Schools and coding clubs keep asking us for a first robotics project that does something a child can judge at a glance. I'd like a desktop robot kit that sorts Go stones: you load a mixed batch, press a button, and black stones end up on one side and white on the other, on the table. The lesson covers reading a sensor and timing two movements against each other, and the pupils should be able to watch every step. We expect to sell about 300 kits a year.

The stones are the usual cheap ones, 19 mm across, 5.3 mm thick, domed on both sides, 1.8 g each. One filling should take at least 25. The classes already program Uno R3 format controllers (68.6 x 53.4 mm, standard headers), so it has to be built around one. It runs from a 9 V battery supply into the controller's jack, averages no more than 2 W and lasts 6 hours on a set of cells that any shop sells. With its power lead plugged in it should fit a 250 x 250 mm patch of desk, stand no taller than 250 mm and weigh under 500 g ready to run, without stones.

It will be used indoors by children. Somebody will jab the start button with 20 N, and somebody will hold the bottom and lean on the top with 5 N; neither may break it. A jammed stone mustn't wreck anything either, and a lead in the wrong place must do no harm. Pupils put it together with small hand tools and no soldering, and take it apart again for the next class.

# The design

**What the brief asks of the mechanism**

The robot must separate one stone from at least 25, read it, and drop it left or right. The forces are small: a full load of 28 stones weighs 28 × 1.8 g = 50 g, or 0.5 N. The hard cases are rough hands (5 N at the top, 20 N on the button), a stalled arm, and domed stones that slip over each other.

Positions below are measured from the tube's axis, with x to the right and y to the rear.

**Storing and separating domed stones**

1. *Stand the stones in a vertical tube.* In a flat chute, 25 stones edge to edge take 25 × 19 = 475 mm, almost twice the desk limit. Stacked, they take 25 × 5.3 = 133 mm. The tube is 152 mm long and its foot is 6.6 mm above the deck, so its rim is 158.6 mm up. During filling the stones stand on the feeding arm, 5.1 mm up, so 28 (148 mm) fit below the rim.

2. *Use a 20 mm bore.* It leaves 0.5 mm round a stone. The same 25 mm tube with a 2 mm wall would leave 1 mm, and the domes could sit further off centre.

3. *Let the exit gap do the separating.* A gap of 6.6 mm passes one stone of 5.3 mm but not two (10.6 mm). The tube slides in its clamp, so the gap is set on the finished kit.

**Two arms, two movements**

4. *One arm feeds and another sorts.* A single pocket arm under the tube could swing either way and save a servo, but it gives the class only one movement to program. A straight slide for feeding needs guides and a rack; for a 32 mm stroke from half a turn, its pinion would be 20 mm across. A swinging arm on the servo's own shaft needs neither.

5. *The pusher has a round face and a tail.* It turns 54° about (-34.5, 2.5) and moves the stone 32 mm. The face has a 25 mm radius, so the push direction stays within about 14° of the stone's path; a flat face would turn through the full 54°. The tail slides under the stack and carries it. The pusher goes out gently and returns in 0.12 s, so the stack drops level.

6. *The fork receives the stone and sweeps it off.* Its shaft is at (0, -78), 46 mm from the stone. The deck's stem there is 27 mm wide, so the stone's centre passes the edge after asin(13.5/46) = 17°. The stroke is 30°. The base has the same narrow stem, so stones land on the table.

7. *Both arms use a 9 g servo: 0.16 N m at stall, about 0.05 N m lasting.*
   - Pusher: the longest lever is 40 mm, so it has 1.2 N lasting and 4 N at stall. Sliding the lowest stone under a full stack takes about 0.5 N at friction 0.5.
   - Fork: it has 1.1 N lasting at 46 mm and moves one stone of 0.02 N.
   - Bearings: the servo's output bearing carries each arm. The pusher's also takes the 0.5 N stack and, if it stalls at its shortest lever of 33 mm, 0.16 / 0.033 = 5 N sideways. That is to be tested.

**Keeping the arms at the stone's rim**

8. *Hang each arm under its horn.* The rim is widest 2.65 mm above the deck. The arm's underside runs at 2.1 mm and its top at 5.1 mm, below the next stone at 5.3 mm. The horn fixes the arm's top 8.1 mm above the deck's underside, so deck and arm thickness both count. With 3 ± 0.15 mm extruded acrylic the gap stays between 1.8 and 2.4 mm. Cast sheet varies too much.

9. *Use flat screw heads under the arms.* They are 0.6 mm high, and 0.8 mm on the left pillar. At the smallest gap the pusher's own 0.6 mm screw head still clears the pillar's by 0.4 mm.

**Frame and reading**

10. *Two clear plates on three 50 mm brass pillars.* The servos hang 22.7 mm below the deck, which leaves 27 mm for leads. Clear plates let pupils watch, and let an infrared sensor read the stone from below. Its diodes are bent to suit arcs engraved on the deck. One looks at a point about 9 mm from the stone's middle, close to the edge, so this setting matters.

11. *A printed clamp on two 30 mm pillars holds the tube.* With 5 N at the top, the moment at the clamp's underside is 5 × 128.6 = 0.64 N m. An inner groove keeps a 3.5 mm floor, so the ring can close while the moment still reaches both pillars.

**Power and leads**

12. *Six AA cells give 9 V.* Two stalled servos and the sensor draw 0.7 + 0.7 + 0.02 = 1.42 A at 5 V, more than the controller's 1 A regulator gives. A plug-on shield therefore has its own 5 V, 2 A converter on its underside. A resettable fuse guards against shorts.

13. *All three sockets share one pin order:* ground, 5 V, signal. A swapped lead stops the sorting but can't reverse the supply. No lead crosses a moving joint.

**Making 300 a year**

- Base, deck, fork and pusher: laser cut from 3 mm clear acrylic, which needs no tooling. The deck is engraved first.
- Tube: sawn from stock acrylic tube, faced, chamfered and polished.
- Clamp: printed flat and solid in PETG, so the ring's pull runs along the layers.
- Shield: two-layer FR4 board, soldered before packing.
- Bought: servos with horns, controller, sensor, battery box, pillars, screws, plugs, hook-and-loop tape and feet.

**Assembly and service**

1. Screw the pillars to the base; the seven screw heads and two rubber feet stand on the table. Fit the controller and shield.
2. Load the battery box, press it down on its two hook-and-loop strips, then plug it in.
3. Put the servos, clamp pillars and sensor on the deck. Square nuts turn against the servo cases, so no spanner is needed there.
4. Screw the deck on and plug in the leads.
5. Bolt the arms to their horns, drive the servos to rest, press the horns on and fit their centre screws.
6. Fit the clamp and tube, set the gap with a stone and a shim, and tighten the pinch screw.
7. Set the sensor's trimmer through its hole in the deck with a stone of each colour. Fill the tube with the pusher out, so that its tail shuts the foot.

The cells change after one lid screw. Screws, nuts and plugs all come apart again, and the battery box pulls off its strips when it is tilted up from one end; only the strips' two halves and the feet stay stuck.

**Check against the brief**

| Target | Verdict |
|---|---|
| Black and white on opposite sides | To be tested |
| Uno R3 controller | Met |
| Every step visible | Met: clear plates, arms and tube |
| 25 stones | Met: 28, filled with the pusher out |
| 250 × 250 mm with lead | Met: about 210 × 205 |
| 250 mm high | Met: 217 |
| Under 500 g | Met by estimate: 437 g with cells |
| 9 V, 2 W average | To be tested: one servo and the sensor take 0.85 W, about 1 W through the converter, and the controller 0.45 W |
| 6 hours | To be tested: 2 W × 6 h / 9 V = 1.3 Ah with fresh cells, but 1.7 Ah at the controller's lower limit of 7 V; the cells' discharge curve must show that they give this above 7 / 6 = 1.17 V each |
| 5 N at the top, base held | To be tested: about 23 MPa estimated in the clamp, half its strength |
| 20 N on the button | To be tested |
| Jammed stone | To be tested: strokes are timed, and the arm is sent back within two seconds |
| Wrong lead | To be tested: the supply can't be reversed, but a swapped sensor lead can set its output against a controller output; a 1 kΩ resistor in each socket's signal line on the shield holds that to 5 V / 1 kΩ = 5 mA |
| Small hand tools, no soldering, comes apart again | Met, but the arm nuts need small pliers; foam tape would keep the battery box on the base, so hook-and-loop strips hold it, 3 mm thick when closed |

Trade-offs, of which the second is still open:

- The free-standing kit tips easily. With its centre of mass an estimated 44 mm inside its feet, 4.3 N × 44 / 217 = 0.9 N at the top is enough. The brief has somebody hold the bottom, so I accept this.
- A slow pusher return can let the last two or three stones tip and jam, and so can rough or sticky stones. Before release the return must be timed under a full stack and the buyer's own stones run through; if they jam, the bore or the exit gap has to change.
- A stone can stand on edge during filling.
- USB alone runs the controller but not the servos or sensor.
- There is no emergency stop, only the battery switch and the plug.

No kit should go to a school before the resistors and the strips are tested.

design.py (build123d, millimetres) builds the pieces and their assembly, and ends with product, the parts list, where each made piece names the folder of its shop programs. Its other words: bodies: what moves as one, the first standing still; joins: how the copies of a body hold; joints: a tree, each at 0 in the pose drawn; after: joints that move first; loose: taken away before the rest moves; cables: drawn only; order: each copy with the way it comes from, and how far; show: about six seconds of the product at work; beside: lies by the product; yearly: how many are made in a year; spec: the ratings, loads, sizes and flows of such a product; turn: leaves its place by turning; drives: what moves each axis; tools: tool points with their payload; tolerances: datums, sizes and fits that matter, by piece. Part 1 of 2:

FILE: design.py
"""Go-stone sorting robot kit.

Stones stand in a clear tube over an acrylic deck. The pusher slides the lowest one into the fork, an infrared sensor reads it
through the deck, and the fork sweeps it off the stem: black to the right, white to the left.
The pusher goes out gently and comes back at full speed, so that the stack drops level. The tube is filled with the pusher out: its tail then shuts the foot.
The origin is on the floor under the tube, and the stem points to -y.
"""

from math import acos, atan2, cos, degrees, hypot, radians, sin, sqrt

from build123d import *


ON_FLOOR = (Align.CENTER, Align.CENTER, Align.MIN)
HANGING = (Align.CENTER, Align.CENTER, Align.MAX)

# Screws and nuts: ISO 7045 pan heads, ISO 7046 countersunk heads, ISO 4032 nuts
M3, M3_PITCH, M3_CLEAR, M3_HEAD_D, M3_HEAD_H, M3_NUT_AF, M3_NUT_H = 3, 0.5, 3.2, 5.6, 2.4, 5.5, 2.4
M2, M2_PITCH, M2_CLEAR, M2_HEAD_D, M2_HEAD_H, M2_NUT_AF = 2, 0.4, 2.2, 4, 1.6, 4
SUNK_HEAD_D, COUNTERSINK_D = 5.5, 6.3  # ISO 7046 M3
THIN_NUT_H, SQUARE_NUT_H = 1, 1.2  # ISO 4035 M2; DIN 562 M2
SMALL_HEAD_D, SMALL_HEAD_H = 4.4, 1.8  # M3 heads that fit beside the Uno's header and the stone's way
WAFER_HEAD_H = 0.6
DECK_HEAD_H = 0.8  # a wafer head on the left pillar, which the pusher swings over
PLATE_SCREW_L, BOARD_SCREW_L, CLAMP_SCREW_L, PINCH_SCREW_L, SERVO_SCREW_L, HORN_SCREW_L, ARM_SCREW_L = 8, 6, 10, 10, 14, 5, 6
LID_SCREW, LID_SCREW_L, LID_PILOT, LID_HEAD_D, LID_HEAD_H = 2, 5, 1.6, 3.8, 1.6

PILLAR_AF, PILLAR_CHAMFER, PILLAR_THREAD_L, PILLAR_DRILL_L = 4.7, 0.4, 7, 9
FRAME_PILLAR_L, CLAMP_PILLAR_L, SHORT_PILLAR_L = 50, 30, 11
FRAME_PILLARS = [(0, -94.5), (35.5, 17), (-35.5, 17)]

# Plates; the base stands on its screw heads and on two feet of their height
SHEET, SHEET_TOLERANCE = 3, 0.15  # extruded acrylic: thinner sheet lifts the arms over the stone's rim, thicker sets them on the screw heads
STEM_W, STEM_END, STEM_R, CORNER_R = 27, -99, 13, 9
BASE_W, BASE_FRONT, BASE_BACK = 142, -22, 81  # the rear edge leaves a sheet's thickness round the controller's corner hole
FOOT_D, FEET = 8, [(-63, 73), (-63, 35)]  # under the battery box
DECK_W, DECK_FRONT, DECK_BACK = 85, -20, 25
BASE_Z = M3_HEAD_H
BASE_TOP = BASE_Z + SHEET
DECK_Z = BASE_TOP + FRAME_PILLAR_L
DECK_TOP = DECK_Z + SHEET
TRIMMER_HOLE_D = 7
LEAD_SLOT_AT, LEAD_SLOT_L, LEAD_SLOT_W, LEAD_SLOT_ANGLE = (33.5, -3), 15, 5, -45
MARK_W, MARK_DEPTH = 0.6, 0.3

# Stones and tube
STONE_D, STONE_T, STONE_RIM_R, STONE_DOME_SLOPE = 19, 5.3, 1.5, 16
TUBE_D, TUBE_WALL, TUBE_L, TUBE_CHAMFER = 25, 2.5, 152, 0.4  # the next thicker stock wall: in a bore of 21 the last stones slip over each other
EXIT_GAP = 6.6  # set at the clamp: one stone passes, two don't
TUBE_Z = DECK_TOP + EXIT_GAP
STACK = "BBWWWBWBBWBBWBWB"  # from the deck up
WHITE_PILE = [(-72, -37), (-53, -32), (-81, -54), (-77, -73), (-63, -88), (-62, -57), (-51, -73), (-34, -82), (-32, -63), (-24, -32), (-39, -45)]
BLACK_PILE = [(26, -32), (24, -51), (43, -42), (24, -70), (46, -72), (33, -87), (61, -35), (75, -54), (66, -73)]
# stones that lie on others: middle, tilt, and the places in the pile that carry them; the last leans with one edge on the floor
WHITE_ON_TOP = [((-48, -59.2, 6), (-2, 3, 0), (5, 6, 8, 10))]
BLACK_ON_TOP = [((37.4, -58.8, 5.8), (-4, 4, 0), (1, 2, 4)), ((60, -54, 4.1), (0, -19, 0), ())]

# Clamp: its x runs from the ears through the tube to the pillars
CLAMP_ANGLE, CLAMP_T, CLAMP_PLAY, RING_D = 30, 5, 0.1, 30
CLAMP_REACH, CLAMP_END_W, CLAMP_PILLAR_X, CLAMP_PILLAR_PITCH = 27.5, 25, 22.5, 16
RELIEF_W, RELIEF_FROM, RELIEF_TO, RELIEF_MOUTH_X = 2, -30, 90, 9.5
RELIEF_FLOOR_TO, RELIEF_FLOOR_T = 25, 3.5  # the relief's inner end is a groove, whose floor leads the tube's moment to both pillars
EAR_X, EAR_SIZE, EAR_SPAN, EAR_R, SLIT_W = -17.5, 8.5, 11, 2.5, 2.5
PRINTED_CLEAR, PRINTED_PLAY, PRINTED_CHAMFER, HEAD_SINK = 3.4, 0.3, 0.4, 1.5
CLAMP_Z = DECK_TOP + CLAMP_PILLAR_L
CLAMP_PILLARS_OWN = [(CLAMP_PILLAR_X, side * CLAMP_PILLAR_PITCH / 2) for side in (-1, 1)]

# SG90 servo: its origin is on the shaft at the top of the case, which lies against the deck; its x runs along the case
SERVO_L, SERVO_W, SERVO_H, SERVO_OFFSET = 22.8, 12.2, 22.7, 5.4
TAB_SPAN, TAB_T, TAB_DROP, TAB_PITCH, TAB_SLIT = 32.2, 2.5, 4, 28, 1.1
TOWER_D, TOWER_H, IDLER_D, IDLER_X, TOWER_PLAY = 11.6, 4, 5.6, 6, 0.4  # the deck's keyholes lie under the arms
SPLINE_D, SPLINE_ROOT_D, SPLINE_TEETH, SPLINE_H, JOURNAL_L = 4.8, 4.3, 20, 3.2, 6
SERVO_CAP_H, SERVO_COVER_H, SEAM, CASE_SCREW_INSET, LEAD_NOTCH_H = 4.5, 7.8, 0.2, 1.8, 3
TAB_HOLES = [(SERVO_OFFSET + side * TAB_PITCH / 2, 0) for side in (-1, 1)]
SPACER_D, SPACER_CHAMFER = 4, 0.2  # nylon, between deck and tab
STALL_TORQUE, SERVO_SPEED, SERVO_TRAVEL = 0.16, 500, 180  # N m, degrees a second, degrees
SORT_AXIS, SORT_SERVO_ANGLE = (0, -78), 90
PUSH_AXIS, PUSH_SERVO_ANGLE = (-34.5, 2.5), -90

# Horn and arms: their x runs outward from the shaft, and z = 0 is the arm's underside
ARM_GAP = 2.1  # the arms meet the stone at its rim, and pass under the next one
ARM_Z = DECK_TOP + ARM_GAP
HUB_D, HUB_DROP, HUB_PLAY, HORN_WEB = 6.9, 0.3, 0.2, 1
BLADE_L, BLADE_T, BLADE_ROOT_W, BLADE_TIP_W, BLADE_HOLE_D, BLADE_PITCH = 17.5, 1.5, 5.4, 4, 1, 2.4
ARM_SCREW_X = 12.4
SPLINE_TOP = DECK_Z + TOWER_H + SPLINE_H - ARM_Z
FORK_REST, FORK_ROOT_R, FORK_L, FORK_W, FORK_MOUTH, NOTCH_X, NOTCH_W = 90, 8, 56, 28.5, 24, 25, 8.4
SEAT_X, SEAT_R, SEAT_ANGLE = 45, 10, 130  # a seat 1 deep in each flank, whose shoulders meet the stone at 36 degrees, too steep to wedge it
PUSHER_REST, PUSHER_ROOT_R, PUSHER_L, PUSHER_TIP_W = 20, 7.5, 47, 5
FACE_X, FACE_Y, FACE_R, FACE_FROM, FACE_BLEND = 34, -2.5, 25, 27, 10  # the round face drives the stone straight, and rests 1.7 behind the bore
TAIL_FROM, TAIL_X, TAIL_Y, TAIL_R = 18, 26, 28, 45  # the tail carries the stack to the servo's end of travel
STONE_TRAVEL, PUSH_STROKE, SORT_STROKE = 32, 54, 30  # set at its trimmer; from 51 degrees the stone clears the sensor's screw, and at 57 it is seated
PUSH_CENTRE = -28  # the horn is clocked so: the centred servo parks the pusher behind the tube, and its travel ends short of the fork
PUSH_RETURN_SECONDS = 0.12

# Sensor module: its origin is in the mounting hole on the underside, and its x runs toward the lead
PCB = 1.6
SENSOR_AT, SENSOR_ANGLE = (13.5, -18), 30
SENSOR_L, SENSOR_W, SENSOR_NOSE = 31.5, 14, 6.5
SENSOR_TRIMMER_AT, COMPARATOR_AT, SENSOR_PAD_X, DIODE_PAD_X = (10, 3.5), (10, -3.5), 23, -5
RESISTORS_X, RESISTOR_PITCH, SIDE_CHIPS_X, SIDE_CHIPS_SPAN = 16, 3.2, (3.5, 19.5), 10
DIODE_D, DIODE_L, DIODE_X, DIODE_Y, DIODE_Z, DIODE_TILT = 5, 8.6, -9, 3.5, 4.4, 45
SENSOR_Z = DECK_Z - SHORT_PILLAR_L - PCB

# Uno R3 format: the origin is the corner by the barrel jack, on the underside
UNO_CORNER = (80, 75.4)
UNO_L, UNO_W, UNO_SHOULDER, PITCH = 68.6, 53.4, 66, 2.54
UNO_TAIL = [(UNO_SHOULDER, 0), (UNO_SHOULDER, PITCH), (UNO_L, 2 * PITCH), (UNO_L, 37.9), (UNO_SHOULDER, 40.4), (UNO_SHOULDER, 51.9), (64.5, UNO_W)]
UNO_HOLES = [(14, 2.5), (15.3, 50.7), (66.1, 7.6), (66.1, 35.5)]
HEADERS = {"power": (8, 27.94, 2.54), "analog": (6, 50.8, 2.54), "high": (10, 18.8, 50.8), "low": (8, 45.72, 50.8)}  # pins, first pin's x and y
SOCKET_STRIP_H, PIN_STRIP_H, PIN, PIN_L, PIN_TAIL, PIN_HOLE_D = 8.5, 2.5, 0.64, 6, 3, 1
USB_AT, USB_L, USB_W, USB_H = (-7, 38.1), 16.3, 12, 10.9  # USB type B
JACK_AT, JACK_L, JACK_W, JACK_H, JACK_AXIS = (-2.6, 7.6), 13.6, 9, 10.9, 6.4
RESET_AT, RESET_H = (6, 49), 2.2
PROCESSOR_AT, CRYSTAL_AT, UNO_CAPS = (46, 20), (28, 24), [(17.5, 9.5), (24.5, 9.5)]  # under the shield
UNO_CHIPS = [(7, 18, 3.5, 6.5, 1.6), (20, 34, 10, 4, 1.5), (5, 27.5, 3.2, 4.5, 1), (21, 17, 4.5, 2.6, 2), (*RESET_AT, 6, 6, RESET_H)]  # x, y, length, width, height
UNO_SMALL_CHIPS = [(1.5, 15), (1.5, 21), (1.5, 45.5), (11, 46), (11, 48.5), (14.5, 45.5)]
CONTACT_GRIP = 0.04  # sockets and caps are this much tighter than their pins
UNO_Z = BASE_TOP + SHORT_PILLAR_L
SHIELD_Z = UNO_Z + PCB + SOCKET_STRIP_H + PIN_STRIP_H

# Shield, in the Uno's coordinates; one column of socket, capacitor and trimmer for each servo
SHIELD_NOTCH = (12.4, 46.5)
COLUMNS = {"push": 49, "sort": 35.5}
SERVO_SOCKET_Y, CAPACITOR_Y, TRIMMER_Y = 40.5, 20, 13.5
SENSOR_SOCKET_AT, BUTTON_AT = (59.5, 13), (22.5, 10.5)
CONVERTER_AT, CONVERTER = (48, 30), (22, 17, 4)  # the servos' supply lies on the underside
SIGNAL_RESISTOR, SIGNAL_RESISTOR_Y = (3.2, 1.6, 0.6), 5  # size 1206, beside each socket's signal pin
XH_PITCH, XH_L, XH_W, XH_H, XH_WALL, XH_FLOOR, XH_MATED, XH_HOLE_D = 2.5, 9.9, 5.75, 7, 0.8, 2, 9.8, 0.95  # JST XH, 3 pins
CAN_D, CAN_L, CAN_SETBACK, CAN_PITCH, LEG_D, LEG_HOLE_D = 6.3, 11, 1.5, 2.5, 0.5, 0.8
TRIMMER_W, TRIMMER_H, TRIMMER_ROTOR_D = 7, 4.8, 3  # type 3362P
TRIMMER_LEGS = [(-PITCH, 0), (0, PITCH), (PITCH, 0)]
BUTTON_W, BUTTON_H, BUTTON_STEM, BUTTON_STEM_TOP, BUTTON_RIVETS, BUTTON_HOLE_D = 12, 3.5, 3.8, 7.3, 9, 1.3
BUTTON_LEGS = [(x, y) for y in (2.5, -2.5) for x in (-6.25, 6.25)]
CAP_D, CAP_RIM_D, CAP_Z, CAP_RIM_Z, CAP_TOP = 11.5, 13, 5, 6.8, 12.4

# Battery box: its origin is the middle of the underside; the inside is that of the usual 6 x AA box
TAPE_L, TAPE_W, TAPE_T, TAPES = 50, 19, 3, [(-56, 52), (-10, 52)]  # hook-and-loop tape, drawn closed: one half stays on the base, the other on the box
BOX_AT, BOX_L, BOX_W, BOX_H, BOX_R, BOX_WALL, BOX_SPLIT = (-41, 59), 94, 70, 19, 4, 1.5, 14.5
TONGUE_X, TONGUE_W, TONGUE_T, LID_SCREW_Y = 21.5, 7, 1.4, 28.5
CELL_D, CELL_L, CELL_PITCH, CELL_COUNT, RIB_T = 14.3, 50.3, 15.2, 6, 0.6  # AA, IEC 60086
CONTACT_T, CONTACT_H, CONTACT_W, TAG_W, TAG_L, CELL_SPRING_L = 0.4, 10, 11, 2.5, 5, 4.5
FUSE_L, FUSE_W, FUSE_T, FUSE_TAB_L, FUSE_TAB_W, FUSE_TAB_T = 21, 5, 0.8, 6, 4, 0.15  # strap type
BAY_FRONT = BOX_WALL - BOX_W / 2
BAY_BACK = BAY_FRONT + 2 * CONTACT_T + CELL_SPRING_L + CELL_L
CELL_Z = BOX_WALL + CELL_D / 2
CELLS_X = [(k - (CELL_COUNT - 1) / 2) * CELL_PITCH for k in range(CELL_COUNT)]
SWITCH_X, SWITCH_SIZE, KNOB_PROUD, OUTLET_X, OUTLET_Z = 16, (8.6, 4.4, 4.5), 1.5, 38, 9  # in the rear wall
BARREL_D, BARREL_BORE, BARREL_L, GRIP_D, GRIP_L, BOOT_D, BOOT_L = 5.5, 2.1, 9.5, 10.5, 20, 7.5, 12  # DC plug 5.5 x 2.1
GRIP_RINGS, BOOT_PITCH = (3, 5, 10, 12), 3
SIGNAL_WIRE_D, SENSOR_WIRE_D, SUPPLY_WIRE_D = 1.3, 1.5, 1.7
OUTLET_W = SUPPLY_WIRE_D - 0.2  # the notch bites the twin lead, and a finger of the lid shuts it

# Where the units lie in the product
SORT_SERVO = Pos(*SORT_AXIS, DECK_Z) * Rot(0, 0, SORT_SERVO_ANGLE)
PUSH_SERVO = Pos(*PUSH_AXIS, DECK_Z) * Rot(0, 0, PUSH_SERVO_ANGLE)
FORK = Pos(*SORT_AXIS, ARM_Z) * Rot(0, 0, FORK_REST)
PUSHER = Pos(*PUSH_AXIS, ARM_Z) * Rot(0, 0, PUSHER_REST)
CLAMP = Pos(0, 0, CLAMP_Z) * Rot(0, 0, CLAMP_ANGLE)
SENSOR = Pos(*SENSOR_AT, SENSOR_Z) * Rot(0, 0, SENSOR_ANGLE)
UNO = Pos(*UNO_CORNER, UNO_Z) * Rot(0, 0, 180)
SHIELD = Pos(*UNO_CORNER, SHIELD_Z) * Rot(0, 0, 180)
BOX = Pos(*BOX_AT, BASE_TOP + TAPE_T)
SWITCH_IN_BOX = Pos(SWITCH_X, BOX_W / 2, OUTLET_Z) * Rot(90, 0, 0)
FUSE = BOX * Pos(CELLS_X[0] - TAG_W / 2, BAY_BACK + TAG_L - 0.5, CELL_Z + CONTACT_T)
POWER_PLUG = UNO * Pos(*JACK_AT, PCB + JACK_AXIS) * Rot(0, -90, 0)
XH_PLACES = [*(Pos(x, SERVO_SOCKET_Y, PCB) for x in COLUMNS.values()), Pos(*SENSOR_SOCKET_AT, PCB) * Rot(0, 0, 90)]  # push, sort, sensor


def spot(place, *point):
    """A point of a placed unit, in the coordinates that the unit lies in."""
    return tuple((place * Pos(*point)).position)


CLAMP_PILLARS = [spot(CLAMP, *p)[:2] for p in CLAMP_PILLARS_OWN]
UNO_PILLARS = [spot(UNO, *p)[:2] for p in UNO_HOLES]
SERVO_SCREWS = [spot(servo, *p)[:2] for servo in (SORT_SERVO, PUSH_SERVO) for p in TAB_HOLES]

# Engraved arcs by which the tube and the sensor's diodes are set: centre, radius, first angle, sweep
POCKET = (0, -28.5)
MARKS = [((0, 0), TUBE_D / 2 + 0.5, start, 100) for start in (-8, 172)] + [(POCKET, STONE_D / 2, start, 45) for start in (5, 130)]


# ---------------------------------------------------------------- laser-cut pieces


def tee(width, front, back):
    """The outline of both plates: a rounded rectangle with the stem in front."""
    with BuildSketch() as outline:
        with Locations((0, front)):
            Rectangle(width, back - front, align=(Align.CENTER, Align.MIN))
            Rectangle(STEM_W, front - STEM_END, align=(Align.CENTER, Align.MAX))
        fillet(outline.vertices().filter_by_position(Axis.Y, front, back), CORNER_R)
        fillet(outline.vertices().group_by(Axis.Y)[0], STEM_R)
    return outline.sketch


def make_base():
    with BuildPart() as base:
        extrude(tee(BASE_W, BASE_FRONT, BASE_BACK), SHEET)
        with Locations(*FRAME_PILLARS, *UNO_PILLARS):
            Hole(M3_CLEAR / 2)
    return base.part


def make_deck():
    with BuildPart() as deck:
        extrude(tee(DECK_W, DECK_FRONT, DECK_BACK), SHEET)
        with BuildSketch():
            # keyholes that locate the servos by their gear towers
            with Locations(Pos(*SORT_AXIS) * Rot(0, 0, SORT_SERVO_ANGLE), Pos(*PUSH_AXIS) * Rot(0, 0, PUSH_SERVO_ANGLE)):
                Circle((TOWER_D + TOWER_PLAY) / 2)
                SlotCenterPoint((IDLER_X / 2, 0), (IDLER_X, 0), IDLER_D + TOWER_PLAY)
            with Locations(LEAD_SLOT_AT):
                RectangleRounded(LEAD_SLOT_L, LEAD_SLOT_W, 0.8, rotation=LEAD_SLOT_ANGLE)
        extrude(amount=SHEET, mode=Mode.SUBTRACT)
        with Locations(*FRAME_PILLARS, *CLAMP_PILLARS, SENSOR_AT):
            Hole(M3_CLEAR / 2)
        with Locations(*SERVO_SCREWS):
            Hole(M2_CLEAR / 2)
        with Locations(spot(SENSOR, *SENSOR_TRIMMER_AT)[:2]):
            Hole(TRIMMER_HOLE_D / 2)
        with BuildSketch(Plane.XY.offset(SHEET)):
            for centre, radius, start, sweep in MARKS:
                SlotArc(Edge.make_circle(radius, Plane((*centre, 0)), start, start + sweep), MARK_W)
        extrude(amount=-MARK_DEPTH, mode=Mode.SUBTRACT)
    return deck.part


def corners_near(sketch, *points):
    return [sketch.vertices().sort_by_distance(point)[0] for point in points]


def touch_angle(radius, point):
    """Where a tangent from the point touches a circle about the origin, on its left."""
    return degrees(atan2(point[1], point[0]) + acos(radius / hypot(*point)))


def arm(outline):
    """An arm hangs under the horn's blade: the hub is its pilot, and a screw with a nut clamps the two together."""
    with BuildPart() as plate:
        extrude(outline, SHEET)
        Hole((HUB_D + HUB_PLAY) / 2)
        with Locations((ARM_SCREW_X, 0)):
            Hole(M2_CLEAR / 2)
    return plate.part


def make_fork():
    tip, mouth, notch = (FORK_L, FORK_W / 2), (FORK_L, FORK_MOUTH / 2), (NOTCH_X, NOTCH_W / 2)
    with BuildSketch() as outline:
        with BuildLine():
            root = CenterArc((0, 0), FORK_ROOT_R, 180, touch_angle(FORK_ROOT_R, tip) - 180)
            lead_in = touch_angle(SEAT_R, (FORK_L - SEAT_X, FORK_MOUTH / 2))
            seat = CenterArc((SEAT_X, 0), SEAT_R, lead_in, SEAT_ANGLE - lead_in)
            Polyline(root @ 1, tip, mouth, seat @ 0)
            Polyline(seat @ 1, notch, (NOTCH_X, 0))
            mirror(about=Plane.XZ)
        make_face()
        fillet(outline.vertices().group_by(Axis.X)[-1], 0.8)
        fillet(corners_near(outline, notch, (NOTCH_X, -NOTCH_W / 2)), 1.5)
    return arm(outline.sketch)


def on_face(x):
    return x, FACE_Y + FACE_R - sqrt(FACE_R**2 - (x - FACE_X) ** 2)


def make_pusher():
    blend = [(FACE_FROM - FACE_BLEND, -PUSHER_ROOT_R), on_face(FACE_FROM), (TAIL_FROM, PUSHER_ROOT_R)]
    tip = [on_face(PUSHER_L), (PUSHER_L, on_face(PUSHER_L)[1] + PUSHER_TIP_W)]
    with BuildSketch() as outline:
        with BuildLine():
            root = CenterArc((0, 0), PUSHER_ROOT_R, 90, 180)
            Polyline(root @ 1, blend[0], blend[1])
            ThreePointArc(blend[1], on_face(FACE_X), tip[0])
            Line(*tip)
            RadiusArc(tip[1], (TAIL_X, TAIL_Y), -TAIL_R)
            Polyline((TAIL_X, TAIL_Y), blend[2], root @ 0)
        make_face()
        fillet(corners_near(outline, *blend), 6)
        fillet(corners_near(outline, (TAIL_X, TAIL_Y)), 3)
        fillet(corners_near(outline, *tip), 1.5)
    return arm(outline.sketch)


# ---------------------------------------------------------------- tube, clamp and pillars


def make_tube():
    with BuildPart() as tube:
        Cylinder(TUBE_D / 2, TUBE_L, align=ON_FLOOR)
        Hole(TUBE_D / 2 - TUBE_WALL)
        chamfer(tube.edges().filter_by(GeomType.CIRCLE), TUBE_CHAMFER)
    return tube.part


def make_clamp():
    across = Plane(origin=(EAR_X, -EAR_SPAN / 2, EAR_SIZE / 2), x_dir=(1, 0, 0), z_dir=(0, -1, 0))  # the front ear's face
    flank, relief = touch_angle(RING_D / 2, (CLAMP_REACH, CLAMP_END_W / 2)), (RING_D + RELIEF_W) / 2
    with BuildPart() as clamp:
        with BuildSketch() as outline:
            with BuildLine():
                ring = CenterArc((0, 0), RING_D / 2, flank, 360 - 2 * flank)
                Polyline(ring @ 1, (CLAMP_REACH, -CLAMP_END_W / 2), (CLAMP_REACH, CLAMP_END_W / 2), ring @ 0)
            make_face()
            # the relief frees the rear of the ring, so that it bends round the tube
            SlotArc(Edge.make_circle(relief, Plane.XY, RELIEF_FLOOR_TO, RELIEF_TO), RELIEF_W, mode=Mode.SUBTRACT)
            fillet(corners_near(outline, (RELIEF_MOUTH_X, RING_D / 2)), 0.6)
        extrude(amount=CLAMP_T)
        with BuildSketch(Plane.XY.offset(RELIEF_FLOOR_T)):
            SlotArc(Edge.make_circle(relief, Plane.XY, RELIEF_FROM, RELIEF_FLOOR_TO), RELIEF_W)
        extrude(amount=CLAMP_T, mode=Mode.SUBTRACT)
        with BuildSketch(across) as ear:
            Rectangle(EAR_SIZE, EAR_SIZE)
            fillet(ear.vertices().group_by(Axis.Y)[-1], EAR_R)
        extrude(amount=-EAR_SPAN)
        bore = (TUBE_D + CLAMP_PLAY) / 2
        with Locations((0, 0, CLAMP_T)):
            CounterSinkHole(bore, bore + PRINTED_CHAMFER, counter_sink_angle=90)
        with Locations((EAR_X, 0)):
            Box(2 * EAR_SIZE, SLIT_W, EAR_SIZE, align=ON_FLOOR, mode=Mode.SUBTRACT)
        with Locations(across):
            CounterBoreHole(PRINTED_CLEAR / 2, (M3_HEAD_D + PRINTED_PLAY) / 2, HEAD_SINK)
        with BuildSketch(across.offset(-EAR_SPAN)):  # nut trap
            RegularPolygon((M3_NUT_AF + PRINTED_PLAY) / 2, 6, major_radius=False, rotation=30)
        extrude(amount=M3_NUT_H, mode=Mode.SUBTRACT)
        with Locations(*[(x, y, CLAMP_T) for x, y in CLAMP_PILLARS_OWN]):
            CounterSinkHole(PRINTED_CLEAR / 2, COUNTERSINK_D / 2, counter_sink_angle=90)
    return clamp.part


def tapped_through(length):
    return length < 2 * PILLAR_DRILL_L


def pillar(length):
    """Hexagonal brass, M3 at both ends; short ones are tapped right through."""
    corner, core = PILLAR_AF / 2 / cos(radians(30)), (M3 - M3_PITCH) / 2
    end = [(M3 / 2, 0.2), (M3 / 2 + 0.2, 0), (corner - PILLAR_CHAMFER, 0), (corner + 0.1, PILLAR_CHAMFER + 0.1)]
    if not tapped_through(length):
        end = [(0, PILLAR_DRILL_L + 0.6 * core), (core, PILLAR_DRILL_L), (core, PILLAR_THREAD_L), (M3 / 2, PILLAR_THREAD_L), *end]
    with BuildPart() as post:
        with BuildSketch():
            RegularPolygon(PILLAR_AF / 2, 6, major_radius=False)
        extrude(amount=length)
        with BuildSketch(Plane.XZ):
            Polygon(*end, *[(r, length - z) for r, z in reversed(end)], align=None)
        revolve(axis=Axis.Z, mode=Mode.INTERSECT)
    return post.part


def make_servo_spacer():
    """Fills the gap between the deck and a servo's tab. It is pushed onto the screw and grips it, so that both stay in the deck."""
    with BuildPart() as spacer:
        Cylinder(SPACER_D / 2, TAB_DROP, align=ON_FLOOR)
        Hole((M2 - CONTACT_GRIP) / 2)
        chamfer(spacer.edges().filter_by(GeomType.CIRCLE), SPACER_CHAMFER)
    return spacer.part


def make_foot():
    with BuildPart() as foot:
        Cylinder(FOOT_D / 2, BASE_Z, align=HANGING)
        fillet(foot.edges().sort_by(Axis.Z)[0], 1.2)
    return foot.part


# ---------------------------------------------------------------- shield and its parts


def row(count, pitch=PITCH):
    return [(k * pitch, 0) for k in range(count)]


def shield_outline():
    x, y = SHIELD_NOTCH
    with BuildSketch() as outline:
        Polygon((0, 0), *UNO_TAIL, (x, UNO_W), (x, y), (0, y), align=None)
        fillet(corners_near(outline, (x, UNO_W), (x, y)), 1.5)
    return outline.sketch


XH_PINS = [(k * XH_PITCH, 0) for k in (1, 0, -1)]  # pins 1 to 3, with the keyed wall toward -y: ground, 5 V, signal
CAN_LEGS = [(side * CAN_PITCH / 2, 0) for side in (-1, 1)]


def make_shield():
    with BuildPart() as board:
        extrude(shield_outline(), PCB)
        with Locations(*UNO_HOLES):
            Hole(M3_CLEAR / 2)
        with Locations(*[(x + along, y) for pins, x, y in HEADERS.values() for along, _ in row(pins)]):
            Hole(PIN_HOLE_D / 2)
        with Locations(*XH_PLACES), Locations(*XH_PINS):
            Hole(XH_HOLE_D / 2)
        with Locations(*[(x, CAPACITOR_Y) for x in COLUMNS.values()]), Locations(*CAN_LEGS):
            Hole(LEG_HOLE_D / 2)
        with Locations(*[(x, TRIMMER_Y) for x in COLUMNS.values()]), Locations(*TRIMMER_LEGS):
            Hole(LEG_HOLE_D / 2)
        with Locations(BUTTON_AT), Locations(*BUTTON_LEGS):
            Hole(BUTTON_HOLE_D / 2)
    return board.part


def pin_header(pins):
    """A strip of square pins under the shield; the origin is its first pin."""
    with BuildPart() as strip:
        with BuildSketch():
            with Locations(*row(pins)):
                RectangleRounded(PITCH + 0.1, PITCH, 0.5)
        extrude(amount=-PIN_STRIP_H)
        with Locations((0, 0, PIN_TAIL)), Locations(*row(pins)):
            Box(PIN, PIN, PIN_TAIL + PIN_STRIP_H + PIN_L, align=HANGING)
    return strip.part


def make_xh_socket():
    with BuildPart() as socket:
        Box(XH_L, XH_W, XH_H, align=ON_FLOOR)
        with Locations((0, 0, XH_FLOOR)):
            Box(XH_L - 2 * XH_WALL, XH_W - 2 * XH_WALL, XH_H, align=ON_FLOOR, mode=Mode.SUBTRACT)
            with Locations(*[(x, -XH_W / 2) for x, _ in XH_PINS[::2]]):  # key slots
                Box(1.2, 2 * XH_WALL, XH_H, align=ON_FLOOR, mode=Mode.SUBTRACT)
        with Locations((0, -1, XH_H)):  # slits that let the keyed wall spring
            Box(XH_L, 0.8, XH_H / 2, align=HANGING, mode=Mode.SUBTRACT)
        with Locations(*[(x, XH_W / 2) for x, _ in XH_PINS]):  # notches along the foot
            Box(1.2, 2 * XH_WALL, 1, align=ON_FLOOR, mode=Mode.SUBTRACT)
        with Locations((0, 0, -PIN_TAIL)), Locations(*XH_PINS):
            Box(PIN, PIN, PIN_TAIL + XH_H - 1, align=ON_FLOOR)
    return socket.part


def make_xh_plug():
    """Drawn as it sits in the socket, with the socket's origin."""
    length, width = XH_L - 2 * XH_WALL - 0.1, XH_W - 2 * XH_WALL - 0.1
    with BuildPart() as plug:
        with Locations((0, 0, XH_FLOOR)):
            Box(length, width, XH_MATED - XH_FLOOR, align=ON_FLOOR)
        chamfer(plug.edges().group_by(Axis.Z)[0], 0.3)
        with Locations(*[(x, -width / 2, XH_FLOOR + 0.5) for x, _ in XH_PINS[::2]]):  # keys
            Box(1, 2 * XH_WALL, XH_H - XH_FLOOR, align=ON_FLOOR)
        with Locations((0, 0, XH_MATED)):
            Box(XH_L, width, 0.9, align=HANGING)  # finger ledge
            with Locations(*XH_PINS):
                Box(1.8, 2.2, XH_MATED - XH_H, align=HANGING, mode=Mode.SUBTRACT)
        with Locations(*XH_PINS):
            Box(PIN - CONTACT_GRIP, PIN - CONTACT_GRIP, XH_H - 0.5, align=ON_FLOOR, mode=Mode.SUBTRACT)
    return plug.part


def make_capacitor():
    """An electrolytic can that lies on the board; the origin is between its legs."""
    with BuildPart() as can:
        with BuildSketch(Plane.XZ.offset(-CAN_SETBACK)):
            with Locations((0, CAN_D / 2)):
                Circle(CAN_D / 2)
        extrude(amount=-CAN_L)
        fillet(can.edges().filter_by(GeomType.CIRCLE), 0.6)
        with Locations((0, CAN_SETBACK + 2, CAN_D / 2)):
            Torus(CAN_D / 2 + 0.4, 0.7, rotation=(90, 0, 0), mode=Mode.SUBTRACT)  # crimp bead
        with Locations((0, 0, CAN_D / 2)), Locations(*CAN_LEGS):
            Box(LEG_D, LEG_D, CAN_D / 2 + PIN_TAIL, align=HANGING)
            Box(LEG_D, CAN_SETBACK, LEG_D, align=(Align.CENTER, Align.MIN, Align.MAX))
    return can.part


def make_trimmer(legs=True):
    with BuildPart() as trimmer:
        Box(TRIMMER_W, TRIMMER_W, TRIMMER_H, align=ON_FLOOR)
        chamfer(trimmer.edges().filter_by(Axis.Z), 0.3)
        with BuildSketch(Plane.XY.offset(TRIMMER_H)):
            Circle(TRIMMER_ROTOR_D / 2 + 0.2)
            Circle(TRIMMER_ROTOR_D / 2, mode=Mode.SUBTRACT)
            Rectangle(2.4, 0.6)
            Rectangle(0.6, 2.4)
        extrude(amount=-0.8, mode=Mode.SUBTRACT)
        if legs:
            with Locations(*TRIMMER_LEGS):
                Cylinder(LEG_D / 2, PIN_TAIL, align=HANGING)
    return trimmer.part


def make_button():
    with BuildPart() as button:
        Box(BUTTON_W, BUTTON_W, BUTTON_H, align=ON_FLOOR)
        with GridLocations(BUTTON_RIVETS, BUTTON_RIVETS, 2, 2):
            Cylinder(0.8, BUTTON_H + 0.6, align=ON_FLOOR)
        Cylinder(3.5, BUTTON_H + 0.8, align=ON_FLOOR)
        Box(BUTTON_STEM, BUTTON_STEM, BUTTON_STEM_TOP, align=ON_FLOOR)
        with Locations((0, 0, 1.5)), Locations(*BUTTON_LEGS):
            Box(0.6, 1, 1.5 + PIN_TAIL, align=HANGING)
    return button.part


def make_button_cap():
    """Drawn as it sits on the stem, with the button's origin."""
    with BuildPart() as cap:
        with Locations((0, 0, CAP_RIM_Z)):
            Cylinder(CAP_D / 2, CAP_TOP - CAP_RIM_Z, align=ON_FLOOR)
            fillet(cap.edges().sort_by(Axis.Z)[-1], 0.8)
            Cylinder(CAP_RIM_D / 2, 1.2, align=ON_FLOOR)
            Box(6, 6, CAP_RIM_Z - CAP_Z, align=HANGING)
            Box(3, 6, 0.8, align=HANGING, mode=Mode.SUBTRACT)  # windows over the clips
        Box(BUTTON_STEM - CONTACT_GRIP, BUTTON_STEM - CONTACT_GRIP, BUTTON_STEM_TOP, align=ON_FLOOR, mode=Mode.SUBTRACT)
    return cap.part


# ---------------------------------------------------------------- servo


def make_servo_case():
    with BuildPart() as case:
        with BuildSketch():
            with Locations((SERVO_OFFSET, 0)):
                RectangleRounded(SERVO_L, SERVO_W, 0.8)
        extrude(amount=-SERVO_H)
        chamfer(case.edges().group_by(Axis.Z)[0], 0.5)
        for z in (SERVO_CAP_H - SERVO_H, -SERVO_COVER_H):  # seams of the bottom cap and the gear cover
            with BuildSketch(Plane.XY.offset(z)):
                with Locations((SERVO_OFFSET, 0)):
                    Rectangle(SERVO_L + 1, SERVO_W + 1)
                    RectangleRounded(SERVO_L - 2 * SEAM, SERVO_W - 2 * SEAM, 0.6, mode=Mode.SUBTRACT)
            extrude(amount=SEAM, mode=Mode.SUBTRACT)
        with BuildSketch(Plane.XY.offset(-TAB_DROP)):
            with Locations((SERVO_OFFSET, 0)):
                RectangleRounded(TAB_SPAN, SERVO_W, 0.8)
                with GridLocations(TAB_SPAN, 0, 2, 1):
                    Rectangle(TAB_SPAN - TAB_PITCH, TAB_SLIT, mode=Mode.SUBTRACT)
            with Locations(*TAB_HOLES):
                Circle(M2_CLEAR / 2, mode=Mode.SUBTRACT)
        extrude(amount=-TAB_T)
        with BuildSketch():
            Circle(TOWER_D / 2)
            SlotCenterPoint((IDLER_X / 2, 0), (IDLER_X, 0), IDLER_D)
        extrude(amount=TOWER_H)
        chamfer(case.edges().group_by(Axis.Z)[-1], 0.3)
        with Locations((0, 0, TOWER_H)):
            Hole(SPLINE_D / 2 + 0.05, JOURNAL_L)
        with Locations((SERVO_OFFSET, 0, -SERVO_H)):
            with GridLocations(SERVO_L - 2 * CASE_SCREW_INSET, SERVO_W - 2 * CASE_SCREW_INSET, 2, 2):  # wells of the case screws
                Cylinder(1.1, 1, align=ON_FLOOR, mode=Mode.SUBTRACT)
            with Locations((-SERVO_L / 2, 0)):  # the lead's notch
                Box(5, 3 * SIGNAL_WIRE_D + 0.6, LEAD_NOTCH_H, align=ON_FLOOR, mode=Mode.SUBTRACT)
    return case.part


def spline():
    points = [(Vector((SPLINE_ROOT_D if k % 2 else SPLINE_D) / 2, 0).rotate(Axis.Z, k * 180 / SPLINE_TEETH)) for k in range(2 * SPLINE_TEETH)]
    with BuildSketch() as teeth:
        Polygon(*points, align=None)
    return teeth.sketch


def make_servo_output():
    """The origin is at the top of the spline."""
    with BuildPart() as shaft:
        Cylinder(SPLINE_D / 2 + 0.05, SPLINE_H, align=HANGING)
        chamfer(shaft.edges().sort_by(Axis.Z)[-1], 0.4)
        extrude(spline(), -SPLINE_H, mode=Mode.INTERSECT)
        with Locations((0, 0, -SPLINE_H)):
            Cylinder(SPLINE_D / 2, JOURNAL_L, align=HANGING)
        Hole(M2 / 2, HORN_SCREW_L)
    return shaft.part


def make_horn():
    tip = BLADE_L - BLADE_TIP_W / 2
    with BuildPart() as horn:
        with BuildSketch(Plane.XY.offset(SHEET)):
            Polygon((0, -BLADE_ROOT_W / 2), (tip, -BLADE_TIP_W / 2), (tip, BLADE_TIP_W / 2), (0, BLADE_ROOT_W / 2), align=None)
            with Locations((tip, 0)):
                Circle(BLADE_TIP_W / 2)
            with Locations(*[(ARM_SCREW_X + k * BLADE_PITCH, 0) for k in (-3, -2, -1, 1)]):
                Circle(BLADE_HOLE_D / 2, mode=Mode.SUBTRACT)
            with Locations((ARM_SCREW_X, 0)):
                Circle(M2_CLEAR / 2, mode=Mode.SUBTRACT)
        extrude(amount=BLADE_T)
        with Locations((0, 0, SHEET + BLADE_T)):
            Cylinder(HUB_D / 2, SHEET + BLADE_T + HUB_DROP, align=HANGING)
            CounterBoreHole(M2_CLEAR / 2, M2_HEAD_D / 2 + 0.3, SHEET + BLADE_T - SPLINE_TOP - HORN_WEB)
        chamfer(horn.edges().group_by(Axis.Z)[0].sort_by(SortBy.LENGTH)[-1], 0.3)
        extrude(Pos(0, 0, SPLINE_TOP) * spline(), -SPLINE_H, mode=Mode.SUBTRACT)
    return horn.part


# ---------------------------------------------------------------- controller


def make_uno_board():
    with BuildPart() as board:
        with BuildSketch():
            Polygon((0, 0), *UNO_TAIL, (0, UNO_W), align=None)
        extrude(amount=PCB)
        with Locations(*UNO_HOLES):
            Hole(M3_CLEAR / 2)
        for x, y, *size in UNO_CHIPS:  # regulator, USB bridge, fuse, diode, reset switch
            with Locations((x, y, PCB)):
                Box(*size, align=ON_FLOOR)
        with Locations((0, 0, PCB)), Locations(*UNO_SMALL_CHIPS):
            Box(1.2, 2, 0.7, align=ON_FLOOR)
    return board.part


def socket_strip(pins):
    """A strip of sockets on the controller; the origin is its first pin."""
    with BuildPart() as strip:
        with Locations((-PITCH / 2, 0)):
            Box(pins * PITCH, PITCH, SOCKET_STRIP_H, align=(Align.MIN, Align.CENTER, Align.MIN))
        with Locations((0, 0, SOCKET_STRIP_H)), Locations(*row(pins)):
            Box(PIN - CONTACT_GRIP, PIN - CONTACT_GRIP, PIN_L + 0.5, align=HANGING, mode=Mode.SUBTRACT)
    return strip.part


def make_usb_socket():
    """The origin is under the middle of its mouth."""
    with BuildPart() as usb:
        Box(USB_L, USB_W, USB_H, align=(Align.MIN, Align.CENTER, Align.MIN))
        fillet(usb.edges().filter_by(Axis.X), 0.5)
        with BuildSketch(Plane.YZ) as mouth:
            with Locations((0, USB_H / 2)):
                Rectangle(8.45, 7.8)
                chamfer(mouth.vertices().group_by(Axis.Y)[-1], 1.4)
                Rectangle(5.6, 3.2, mode=Mode.SUBTRACT)
        extrude(amount=9, mode=Mode.SUBTRACT)
    return usb.part


def make_jack():
    """The origin is under the middle of its mouth."""
    with BuildPart() as jack:
        Box(JACK_L, JACK_W, JACK_H - 0.4, align=(Align.MIN, Align.CENTER, Align.MIN))
        fillet(jack.edges().filter_by(Axis.X).group_by(Axis.Z)[-1], 4)
        Box(3.5, JACK_W, JACK_H, align=(Align.MIN, Align.CENTER, Align.MIN))
        with BuildSketch(Plane.YZ):
            with Locations((0, JACK_AXIS)):
                Circle(BARREL_D / 2 + 0.4)
                Circle(BARREL_BORE / 2, mode=Mode.SUBTRACT)
        extrude(amount=BARREL_L + 0.5, mode=Mode.SUBTRACT)
    return jack.part


def slug(diameter, height):
    with BuildPart() as part:
        Cylinder(diameter / 2, height, align=ON_FLOOR)
        fillet(part.edges().sort_by(Axis.Z)[-1], 0.3)
    return part.part


def chip(length, width, height):
    with BuildPart() as part:
        Box(length, width, height, align=ON_FLOOR)
        chamfer(part.edges().group_by(Axis.Z)[-1], 0.2)
    return part.part


def make_crystal():
    with BuildPart() as crystal:
        with BuildSketch():
            SlotOverall(11, 4.5, rotation=90)
        extrude(amount=3.5)
    return crystal.part


# ---------------------------------------------------------------- sensor module

SENSOR_PADS = [(SENSOR_PAD_X, k * PITCH) for k in (-1, 0, 1)]
OUT_PAD, GND_PAD, VCC_PAD = SENSOR_PADS


def make_sensor_board():
    with BuildPart() as board:
        with Locations((-SENSOR_NOSE, 0)):
            Box(SENSOR_L, SENSOR_W, PCB, align=(Align.MIN, Align.CENTER, Align.MIN))
        Hole(M3_CLEAR / 2)
        with Locations(*SENSOR_PADS):
            Hole(SENSOR_WIRE_D / 2 + 0.05)
        with Locations((DIODE_PAD_X, -DIODE_Y), (DIODE_PAD_X, DIODE_Y)), GridLocations(0, PITCH, 1, 2):
            Hole(LEG_HOLE_D / 2)
        with Locations((RESISTORS_X, 0, PCB)), GridLocations(0, RESISTOR_PITCH, 1, 4):
            Box(2, 1.2, 0.6, align=ON_FLOOR)
        with Locations(*[(x, 0, PCB) for x in SIDE_CHIPS_X]), GridLocations(0, SIDE_CHIPS_SPAN, 1, 2):  # capacitors and lamps
            Box(1.2, 2, 0.9, align=ON_FLOOR)
    return board.part


def make_diode():
    """A 5 mm diode on bent legs, which looks up at the fork's pocket; drawn on the sensor board's centre line."""
    aim = Plane(origin=(DIODE_X, 0, DIODE_Z), x_dir=(0, 1, 0), z_dir=(-cos(radians(DIODE_TILT)), 0, sin(radians(DIODE_TILT))))
    knee, foot = (DIODE_X + 1.5, DIODE_Z - 1.5), DIODE_PAD_X + LEG_D / 2
    with BuildPart() as diode:
        with Locations(aim):
            Cylinder(DIODE_D / 2, DIODE_L, align=ON_FLOOR)
            fillet(diode.edges().filter_by(GeomType.CIRCLE).sort_by(Axis.Z)[-1], DIODE_D / 2 - 0.05)
            Cylinder(DIODE_D / 2 + 0.4, 1, align=ON_FLOOR)
        for side in (-1, 1):
            with BuildSketch(Plane.XZ.offset(side * PITCH / 2)):
                Polygon((DIODE_X - 0.5, DIODE_Z), (knee[0] - 0.2, knee[1] - 0.3), (foot - LEG_D, knee[1] - 0.3), (foot - LEG_D, -0.8), (foot, -0.8),
                        (foot, knee[1] + 0.2), (knee[0], knee[1] + 0.2), (DIODE_X - 0.15, DIODE_Z + 0.35), align=None)
            extrude(amount=LEG_D / 2, both=True)
    return diode.part


# ---------------------------------------------------------------- battery box


def box_section(inset):
    with BuildSketch(Plane.XZ) as section:
        with Locations((0, BOX_H / 2)):
            RectangleRounded(BOX_L - 2 * inset, BOX_H - 2 * inset, BOX_R - inset)
    return section.sketch


def box_shell():
    with BuildPart() as shell:
        extrude(box_section(0), BOX_W / 2, both=True)
        fillet(shell.edges().filter_by(Axis.Y, reverse=True), 0.8)
        extrude(box_section(BOX_WALL), BOX_W / 2 - BOX_WALL, both=True, mode=Mode.SUBTRACT)
    return shell.part


BEHIND_AND_ABOVE = (Align.CENTER, Align.MIN, Align.MIN)
TONGUES = [(side * TONGUE_X, -BOX_W / 2, BOX_H - BOX_WALL - TONGUE_T) for side in (-1, 1)]


def make_battery_case():
    with BuildPart() as case:
        add(box_shell())
        with Locations((0, BAY_FRONT, BOX_SPLIT)):
            Box(BOX_L, BOX_W, BOX_H, align=BEHIND_AND_ABOVE, mode=Mode.SUBTRACT)
        with Locations((0, 0, -0.1)), Locations(*TONGUES):
            Box(TONGUE_W + 0.4, BOX_WALL, TONGUE_T + 0.1, align=BEHIND_AND_ABOVE, mode=Mode.SUBTRACT)
        with Locations((0, BAY_BACK, BOX_WALL)):  # partition, with a notch for each end contact's tag
            Box(BOX_L - 2 * BOX_WALL, BOX_WALL, BOX_SPLIT - BOX_WALL, align=BEHIND_AND_ABOVE)
        with Locations(*[(x, BAY_BACK, CELL_Z) for x in (CELLS_X[0], CELLS_X[-1])]):
            Box(TAG_W + 0.5, BOX_WALL, BOX_H, align=BEHIND_AND_ABOVE, mode=Mode.SUBTRACT)
        with Locations((0, (BAY_FRONT + BAY_BACK) / 2, BOX_WALL)), GridLocations(CELL_PITCH, 0, CELL_COUNT - 1, 1):  # ribs between the cells
            Box(RIB_T, CELL_L - 10, CELL_D / 2 + 1, align=ON_FLOOR)
        with Locations((0, LID_SCREW_Y, BOX_SPLIT)):
            Cylinder(2.5, BOX_SPLIT - BOX_WALL, align=HANGING)
            Hole(LID_PILOT / 2, LID_SCREW_L + 1)
        with Locations(SWITCH_IN_BOX):
            Box(5, 2.4, BOX_WALL, align=ON_FLOOR, mode=Mode.SUBTRACT)
        with Locations((OUTLET_X, BOX_W / 2 - BOX_WALL, OUTLET_Z - SUPPLY_WIRE_D)):
            Box(OUTLET_W, BOX_WALL, BOX_H, align=BEHIND_AND_ABOVE, mode=Mode.SUBTRACT)
    return case.part


def make_battery_lid():
    with BuildPart() as lid:
        add(box_shell())
        with Locations((0, BAY_FRONT + SEAM, BOX_SPLIT)):
            Box(BOX_L, BOX_W, BOX_H, align=BEHIND_AND_ABOVE, mode=Mode.INTERSECT)
        with Locations(*TONGUES):
            Box(TONGUE_W, 4, TONGUE_T, align=BEHIND_AND_ABOVE)
        with Locations((OUTLET_X, BOX_W / 2 - BOX_WALL, OUTLET_Z + SUPPLY_WIRE_D)):
            Box(OUTLET_W - 0.2, BOX_WALL, BOX_SPLIT - OUTLET_Z - SUPPLY_WIRE_D, align=BEHIND_AND_ABOVE)
        with Locations((0, LID_SCREW_Y, BOX_H)):
            Cylinder(3.3, BOX_H - BOX_SPLIT, align=HANGING)
            CounterBoreHole(M2_CLEAR / 2, LID_HEAD_D / 2 + 0.3, BOX_H - BOX_SPLIT - 1)
    return lid.part


def make_battery_tape():
    with BuildPart() as tape:
        Box(TAPE_W, TAPE_L, TAPE_T, align=ON_FLOOR)
    return tape.part


def make_cell():
    with BuildPart() as cell:
        Cylinder(CELL_D / 2, CELL_L - 1.2, align=ON_FLOOR)
        chamfer(cell.edges().filter_by(GeomType.CIRCLE), 0.4)
        Cylinder(2.55, CELL_L, align=ON_FLOOR)
    return cell.part


def make_cell_spring():
    with BuildPart() as spring:
        Cone(4, 2.5, CELL_SPRING_L, align=ON_FLOOR)
        Cone(3.4, 1.9, CELL_SPRING_L, align=ON_FLOOR, mode=Mode.SUBTRACT)
    return spring.part


def contact(width, tag):
    """A plate on a wall of the bay, which lies at y = 0; the origin is at the cells' height."""
    with BuildPart() as plate:
        with BuildSketch(Plane.XZ):
            RectangleRounded(width, CONTACT_H, 1)
        extrude(amount=CONTACT_T)
        if tag:
            Box(TAG_W, TAG_L, CONTACT_T, align=BEHIND_AND_ABOVE)
    return plate.part


def make_battery_switch():
    """The origin is on the outside of the box's rear wall, and z points inward."""
    with BuildPart() as switch:
        with Locations((0, 0, BOX_WALL)):
            Box(*SWITCH_SIZE, align=ON_FLOOR)
            with Locations((1.2, 0)):
                Box(2, 2, BOX_WALL + KNOB_PROUD, align=HANGING)
    return switch.part


def make_fuse():
    """A resettable strap fuse; the origin is under the end of the tab that is soldered to the plus contact."""
    with BuildPart() as fuse:
        Box(FUSE_L, FUSE_TAB_W, FUSE_TAB_T, align=(Align.MIN, Align.CENTER, Align.MIN))
        with Locations((FUSE_L / 2, 0)):
            Box(FUSE_L - 2 * FUSE_TAB_L, FUSE_W, FUSE_T, align=ON_FLOOR)
    return fuse.part


def make_power_plug():
    """The barrel points to -z from the shoulder."""
    with BuildPart() as plug:
        with BuildSketch(Plane.XZ):
            Polygon((0, 0), (GRIP_D / 2 - 0.5, 0), (GRIP_D / 2, 0.5), (GRIP_D / 2, GRIP_L - 4), (BOOT_D / 2, GRIP_L),
                    (BOOT_D / 2 - 0.5, GRIP_L + BOOT_L), (0, GRIP_L + BOOT_L), align=None)
            with Locations(*[(GRIP_D / 2, z) for z in GRIP_RINGS]):
                Circle(0.35, mode=Mode.SUBTRACT)
            with Locations((BOOT_D / 2, GRIP_L + BOOT_L / 2 - 1)), GridLocations(0, BOOT_PITCH, 1, 4):
                Rectangle(2.6, 1, mode=Mode.SUBTRACT)
        revolve(axis=Axis.Z)
        Cylinder(BARREL_D / 2, BARREL_L, align=HANGING)
        chamfer(plug.edges().sort_by(Axis.Z)[0], 0.4)
        Cylinder((BARREL_BORE - CONTACT_GRIP) / 2, BARREL_L, align=HANGING, mode=Mode.SUBTRACT)
        with Locations((0, 0, GRIP_L + BOOT_L)):
            Hole(SUPPLY_WIRE_D + 0.1, 2)
    return plug.part

# ---------------------------------------------------------------- stones, screws and nuts


def make_stone():
    """Domed on both sides; the origin is its middle."""
    top, bottom = (0, STONE_T / 2), (0, -STONE_T / 2)
    with BuildPart() as stone:
        with BuildSketch(Plane.XZ):
            with BuildLine():
                rim = CenterArc((STONE_D / 2 - STONE_RIM_R, 0), STONE_RIM_R, STONE_DOME_SLOPE - 90, 180 - 2 * STONE_DOME_SLOPE)
                TangentArc(top, rim @ 1, tangent=(1, 0))
                TangentArc(bottom, rim @ 0, tangent=(1, 0))
                Line(bottom, top)
            make_face()
        revolve(axis=Axis.Z)
    return stone.part


def screw(d, length, head, point=0.12):
    """A cross-recessed screw; head is the outline (r, z) from its axis to the shank, and point the tip's length in diameters."""
    top, tip = head[0][1], max(d / 2 - point * d, 0.1 * d)
    with BuildPart() as part:
        with BuildSketch(Plane.XZ):
            Polygon(*head, (d / 2, point * d - length), (tip, -length), (0, -length), align=None)
        revolve(axis=Axis.Z)
        for plane in (Plane.XZ, Plane.YZ):
            with BuildSketch(plane):
                Polygon((-d / 2, top), (-d / 6, top - d / 2), (d / 6, top - d / 2), (d / 2, top), align=None)
            extrude(amount=d / 8, both=True, mode=Mode.SUBTRACT)
    return part.part


def pan_screw(d, length, head_d, head_h, point=0.12):
    r = head_d / 2
    return screw(d, length, [(0, head_h), (0.57 * r, head_h), (0.85 * r, 0.75 * head_h), (r, 0.45 * head_h), (r, 0), (d / 2, 0)], point)


def make_clamp_screw():
    return screw(M3, CLAMP_SCREW_L, [(0, 0), (SUNK_HEAD_D / 2, 0), (SUNK_HEAD_D / 2, (SUNK_HEAD_D - COUNTERSINK_D) / 2), (M3 / 2, (M3 - COUNTERSINK_D) / 2)])


def nut(d, across_flats, height):
    with BuildPart() as part:
        Cylinder(across_flats * 0.6, height, align=ON_FLOOR)
        chamfer(part.edges().filter_by(GeomType.CIRCLE), across_flats * 0.1)
        with BuildSketch():
            RegularPolygon(across_flats / 2, 6, major_radius=False, rotation=30)
            Circle(d / 2, mode=Mode.SUBTRACT)
        extrude(amount=height, mode=Mode.INTERSECT)
    return part.part


def make_servo_nut():
    """A square nut, which needs no spanner: its corners meet the servo's end wall."""
    with BuildPart() as square:
        Box(M2_NUT_AF, M2_NUT_AF, SQUARE_NUT_H, align=ON_FLOOR)
        Hole(M2 / 2)
    return square.part


# ---------------------------------------------------------------- assembly


def at(points, z, turn=Rot()):
    return [Pos(x, y, z) * turn for x, y in points]


def stacked(colour):
    return [Pos(0, 0, DECK_TOP + (k + 0.5) * STONE_T) for k, c in enumerate(STACK) if c == colour]


def piled(flat, on_top):
    return at(flat, STONE_T / 2) + [Pos(*middle) * Rot(*tilt) for middle, tilt, _ in on_top]


def header_places(board, z, *names):
    return [board * Pos(*HEADERS[name][1:], z) for name in names]


if __name__ == "__main__":
    FROM_BELOW = Rot(180, 0, 0)
    ARMS = [FORK, PUSHER]
    PINCH = CLAMP * Pos(EAR_X, 0, EAR_SIZE / 2) * Rot(90, 0, 0)  # its z points out of the front ear
    # each cell's minus end, where its spring is; the cells lie head to tail
    SPRING_SEATS = [BOX * (Pos(x, BAY_BACK - CONTACT_T, CELL_Z) * Rot(90, 0, 0) if k % 2 else Pos(x, BAY_FRONT + CONTACT_T, CELL_Z) * Rot(-90, 0, 0)) for k, x in enumerate(CELLS_X)]
    BRIDGES = [BOX * (Pos(x + CELL_PITCH / 2, BAY_BACK, CELL_Z) if k % 2 else Pos(x + CELL_PITCH / 2, BAY_FRONT, CELL_Z) * Rot(0, 0, 180)) for k, x in enumerate(CELLS_X[:-1])]

    frame_pillar, clamp_pillar, short_pillar = pillar(FRAME_PILLAR_L), pillar(CLAMP_PILLAR_L), pillar(SHORT_PILLAR_L)
    foot, battery_tape = make_foot(), make_battery_tape()
    servo_case, servo_output, horn = make_servo_case(), make_servo_output(), make_horn()
    xh_socket, xh_plug, capacitor, trimmer, diode = make_xh_socket(), make_xh_plug(), make_capacitor(), make_trimmer(), make_diode()
    header_8, strip_8, uno_capacitor, signal_resistor = pin_header(8), socket_strip(8), slug(6.3, 5.4), chip(*SIGNAL_RESISTOR)
    cell, cell_spring, stone = make_cell(), make_cell_spring(), make_stone()
    bridge, end_contact = contact(CELL_PITCH + CONTACT_W, tag=False), contact(CONTACT_W, tag=True)
    plate_screw = pan_screw(M3, PLATE_SCREW_L, M3_HEAD_D, M3_HEAD_H)
    board_screw = pan_screw(M3, BOARD_SCREW_L, SMALL_HEAD_D, SMALL_HEAD_H)
    servo_screw = pan_screw(M2, SERVO_SCREW_L, M2_HEAD_D, WAFER_HEAD_H)
    horn_screw = pan_screw(M2, HORN_SCREW_L, M2_HEAD_D, M2_HEAD_H)
    arm_screw, arm_nut = pan_screw(M2, ARM_SCREW_L, M2_HEAD_D, WAFER_HEAD_H), nut(M2, M2_NUT_AF, THIN_NUT_H)
    clamp_screw, servo_spacer, servo_nut = make_clamp_screw(), make_servo_spacer(), make_servo_nut()

    assembly = Compound(children=[
        Pos(0, 0, BASE_Z) * make_base(),  # Base-1
        *[place * foot for place in at(FEET, BASE_Z)],  # Foot
        Pos(0, 0, DECK_Z) * make_deck(),  # Deck-1
        *[place * frame_pillar for place in at(FRAME_PILLARS, BASE_TOP)],  # Frame pillar
        *[place * short_pillar for place in at(UNO_PILLARS, BASE_TOP)],  # Uno pillar
        *[place * clamp_pillar for place in at(CLAMP_PILLARS, DECK_TOP)],  # Clamp pillar
        SENSOR * Pos(0, 0, PCB) * short_pillar,  # Sensor pillar-1
        *[place * plate_screw for place in at(FRAME_PILLARS + UNO_PILLARS, BASE_Z, FROM_BELOW)],  # Plate screw
        *[place * plate_screw for place in at(FRAME_PILLARS[:2], DECK_TOP)],  # Plate screw
        *[place * plate_screw for place in at(CLAMP_PILLARS, DECK_Z, FROM_BELOW)],  # Plate screw
        Pos(*FRAME_PILLARS[2], DECK_TOP) * pan_screw(M3, PLATE_SCREW_L, M3_HEAD_D, DECK_HEAD_H),  # Deck screw-1
        *[place * board_screw for place in at(UNO_PILLARS, UNO_Z + PCB) + at([SENSOR_AT], DECK_TOP) + at([SENSOR_AT], SENSOR_Z, FROM_BELOW)],  # Board screw
        CLAMP * make_clamp(),  # Clamp-1
        *[place * clamp_screw for place in at(CLAMP_PILLARS, CLAMP_Z + CLAMP_T)],  # Clamp screw
        PINCH * Pos(0, 0, EAR_SPAN / 2 - HEAD_SINK) * pan_screw(M3, PINCH_SCREW_L, M3_HEAD_D, M3_HEAD_H),  # Pinch screw-1
        PINCH * Pos(0, 0, -EAR_SPAN / 2) * nut(M3, M3_NUT_AF, M3_NUT_H),  # Pinch nut-1
        Pos(0, 0, TUBE_Z) * make_tube(),  # Tube-1
        *[place * servo_case for place in (SORT_SERVO, PUSH_SERVO)],  # Servo case
        *[place * Pos(0, 0, SPLINE_TOP) * servo_output for place in ARMS],  # Servo output
        *[place * servo_screw for place in at(SERVO_SCREWS, DECK_TOP)],  # Servo screw
        *[place * servo_spacer for place in at(SERVO_SCREWS, DECK_Z - TAB_DROP)],  # Servo spacer
        *[place * servo_nut for place in at(SERVO_SCREWS, DECK_Z - TAB_DROP - TAB_T, FROM_BELOW)],  # Servo nut
        *[place * horn for place in ARMS],  # Horn
        *[place * Pos(0, 0, SPLINE_TOP + HORN_WEB) * horn_screw for place in ARMS],  # Horn screw
        FORK * make_fork(),  # Fork-1
        PUSHER * make_pusher(),  # Pusher-1
        *[place * Pos(ARM_SCREW_X, 0, 0) * FROM_BELOW * arm_screw for place in ARMS],  # Arm screw
        *[place * Pos(ARM_SCREW_X, 0, SHEET + BLADE_T) * arm_nut for place in ARMS],  # Arm nut
        SENSOR * make_sensor_board(),  # Sensor board-1
        SENSOR * Pos(*SENSOR_TRIMMER_AT, PCB) * make_trimmer(legs=False),  # Sensor trimmer-1
        SENSOR * Pos(*COMPARATOR_AT, PCB) * chip(5, 4, 1.6),  # Sensor comparator-1
        SENSOR * Pos(0, -DIODE_Y, 0) * diode,  # Sensor emitter-1
        SENSOR * Pos(0, DIODE_Y, 0) * diode,  # Sensor receiver-1
        UNO * make_uno_board(),  # Uno board-1
        header_places(UNO, PCB, "high")[0] * socket_strip(10),  # Uno strip 10 way-1
        *[place * strip_8 for place in header_places(UNO, PCB, "power", "low")],  # Uno strip 8 way
        header_places(UNO, PCB, "analog")[0] * socket_strip(6),  # Uno strip 6 way-1
        UNO * Pos(*USB_AT, PCB) * make_usb_socket(),  # Uno USB socket-1
        UNO * Pos(*JACK_AT, PCB) * make_jack(),  # Uno jack-1
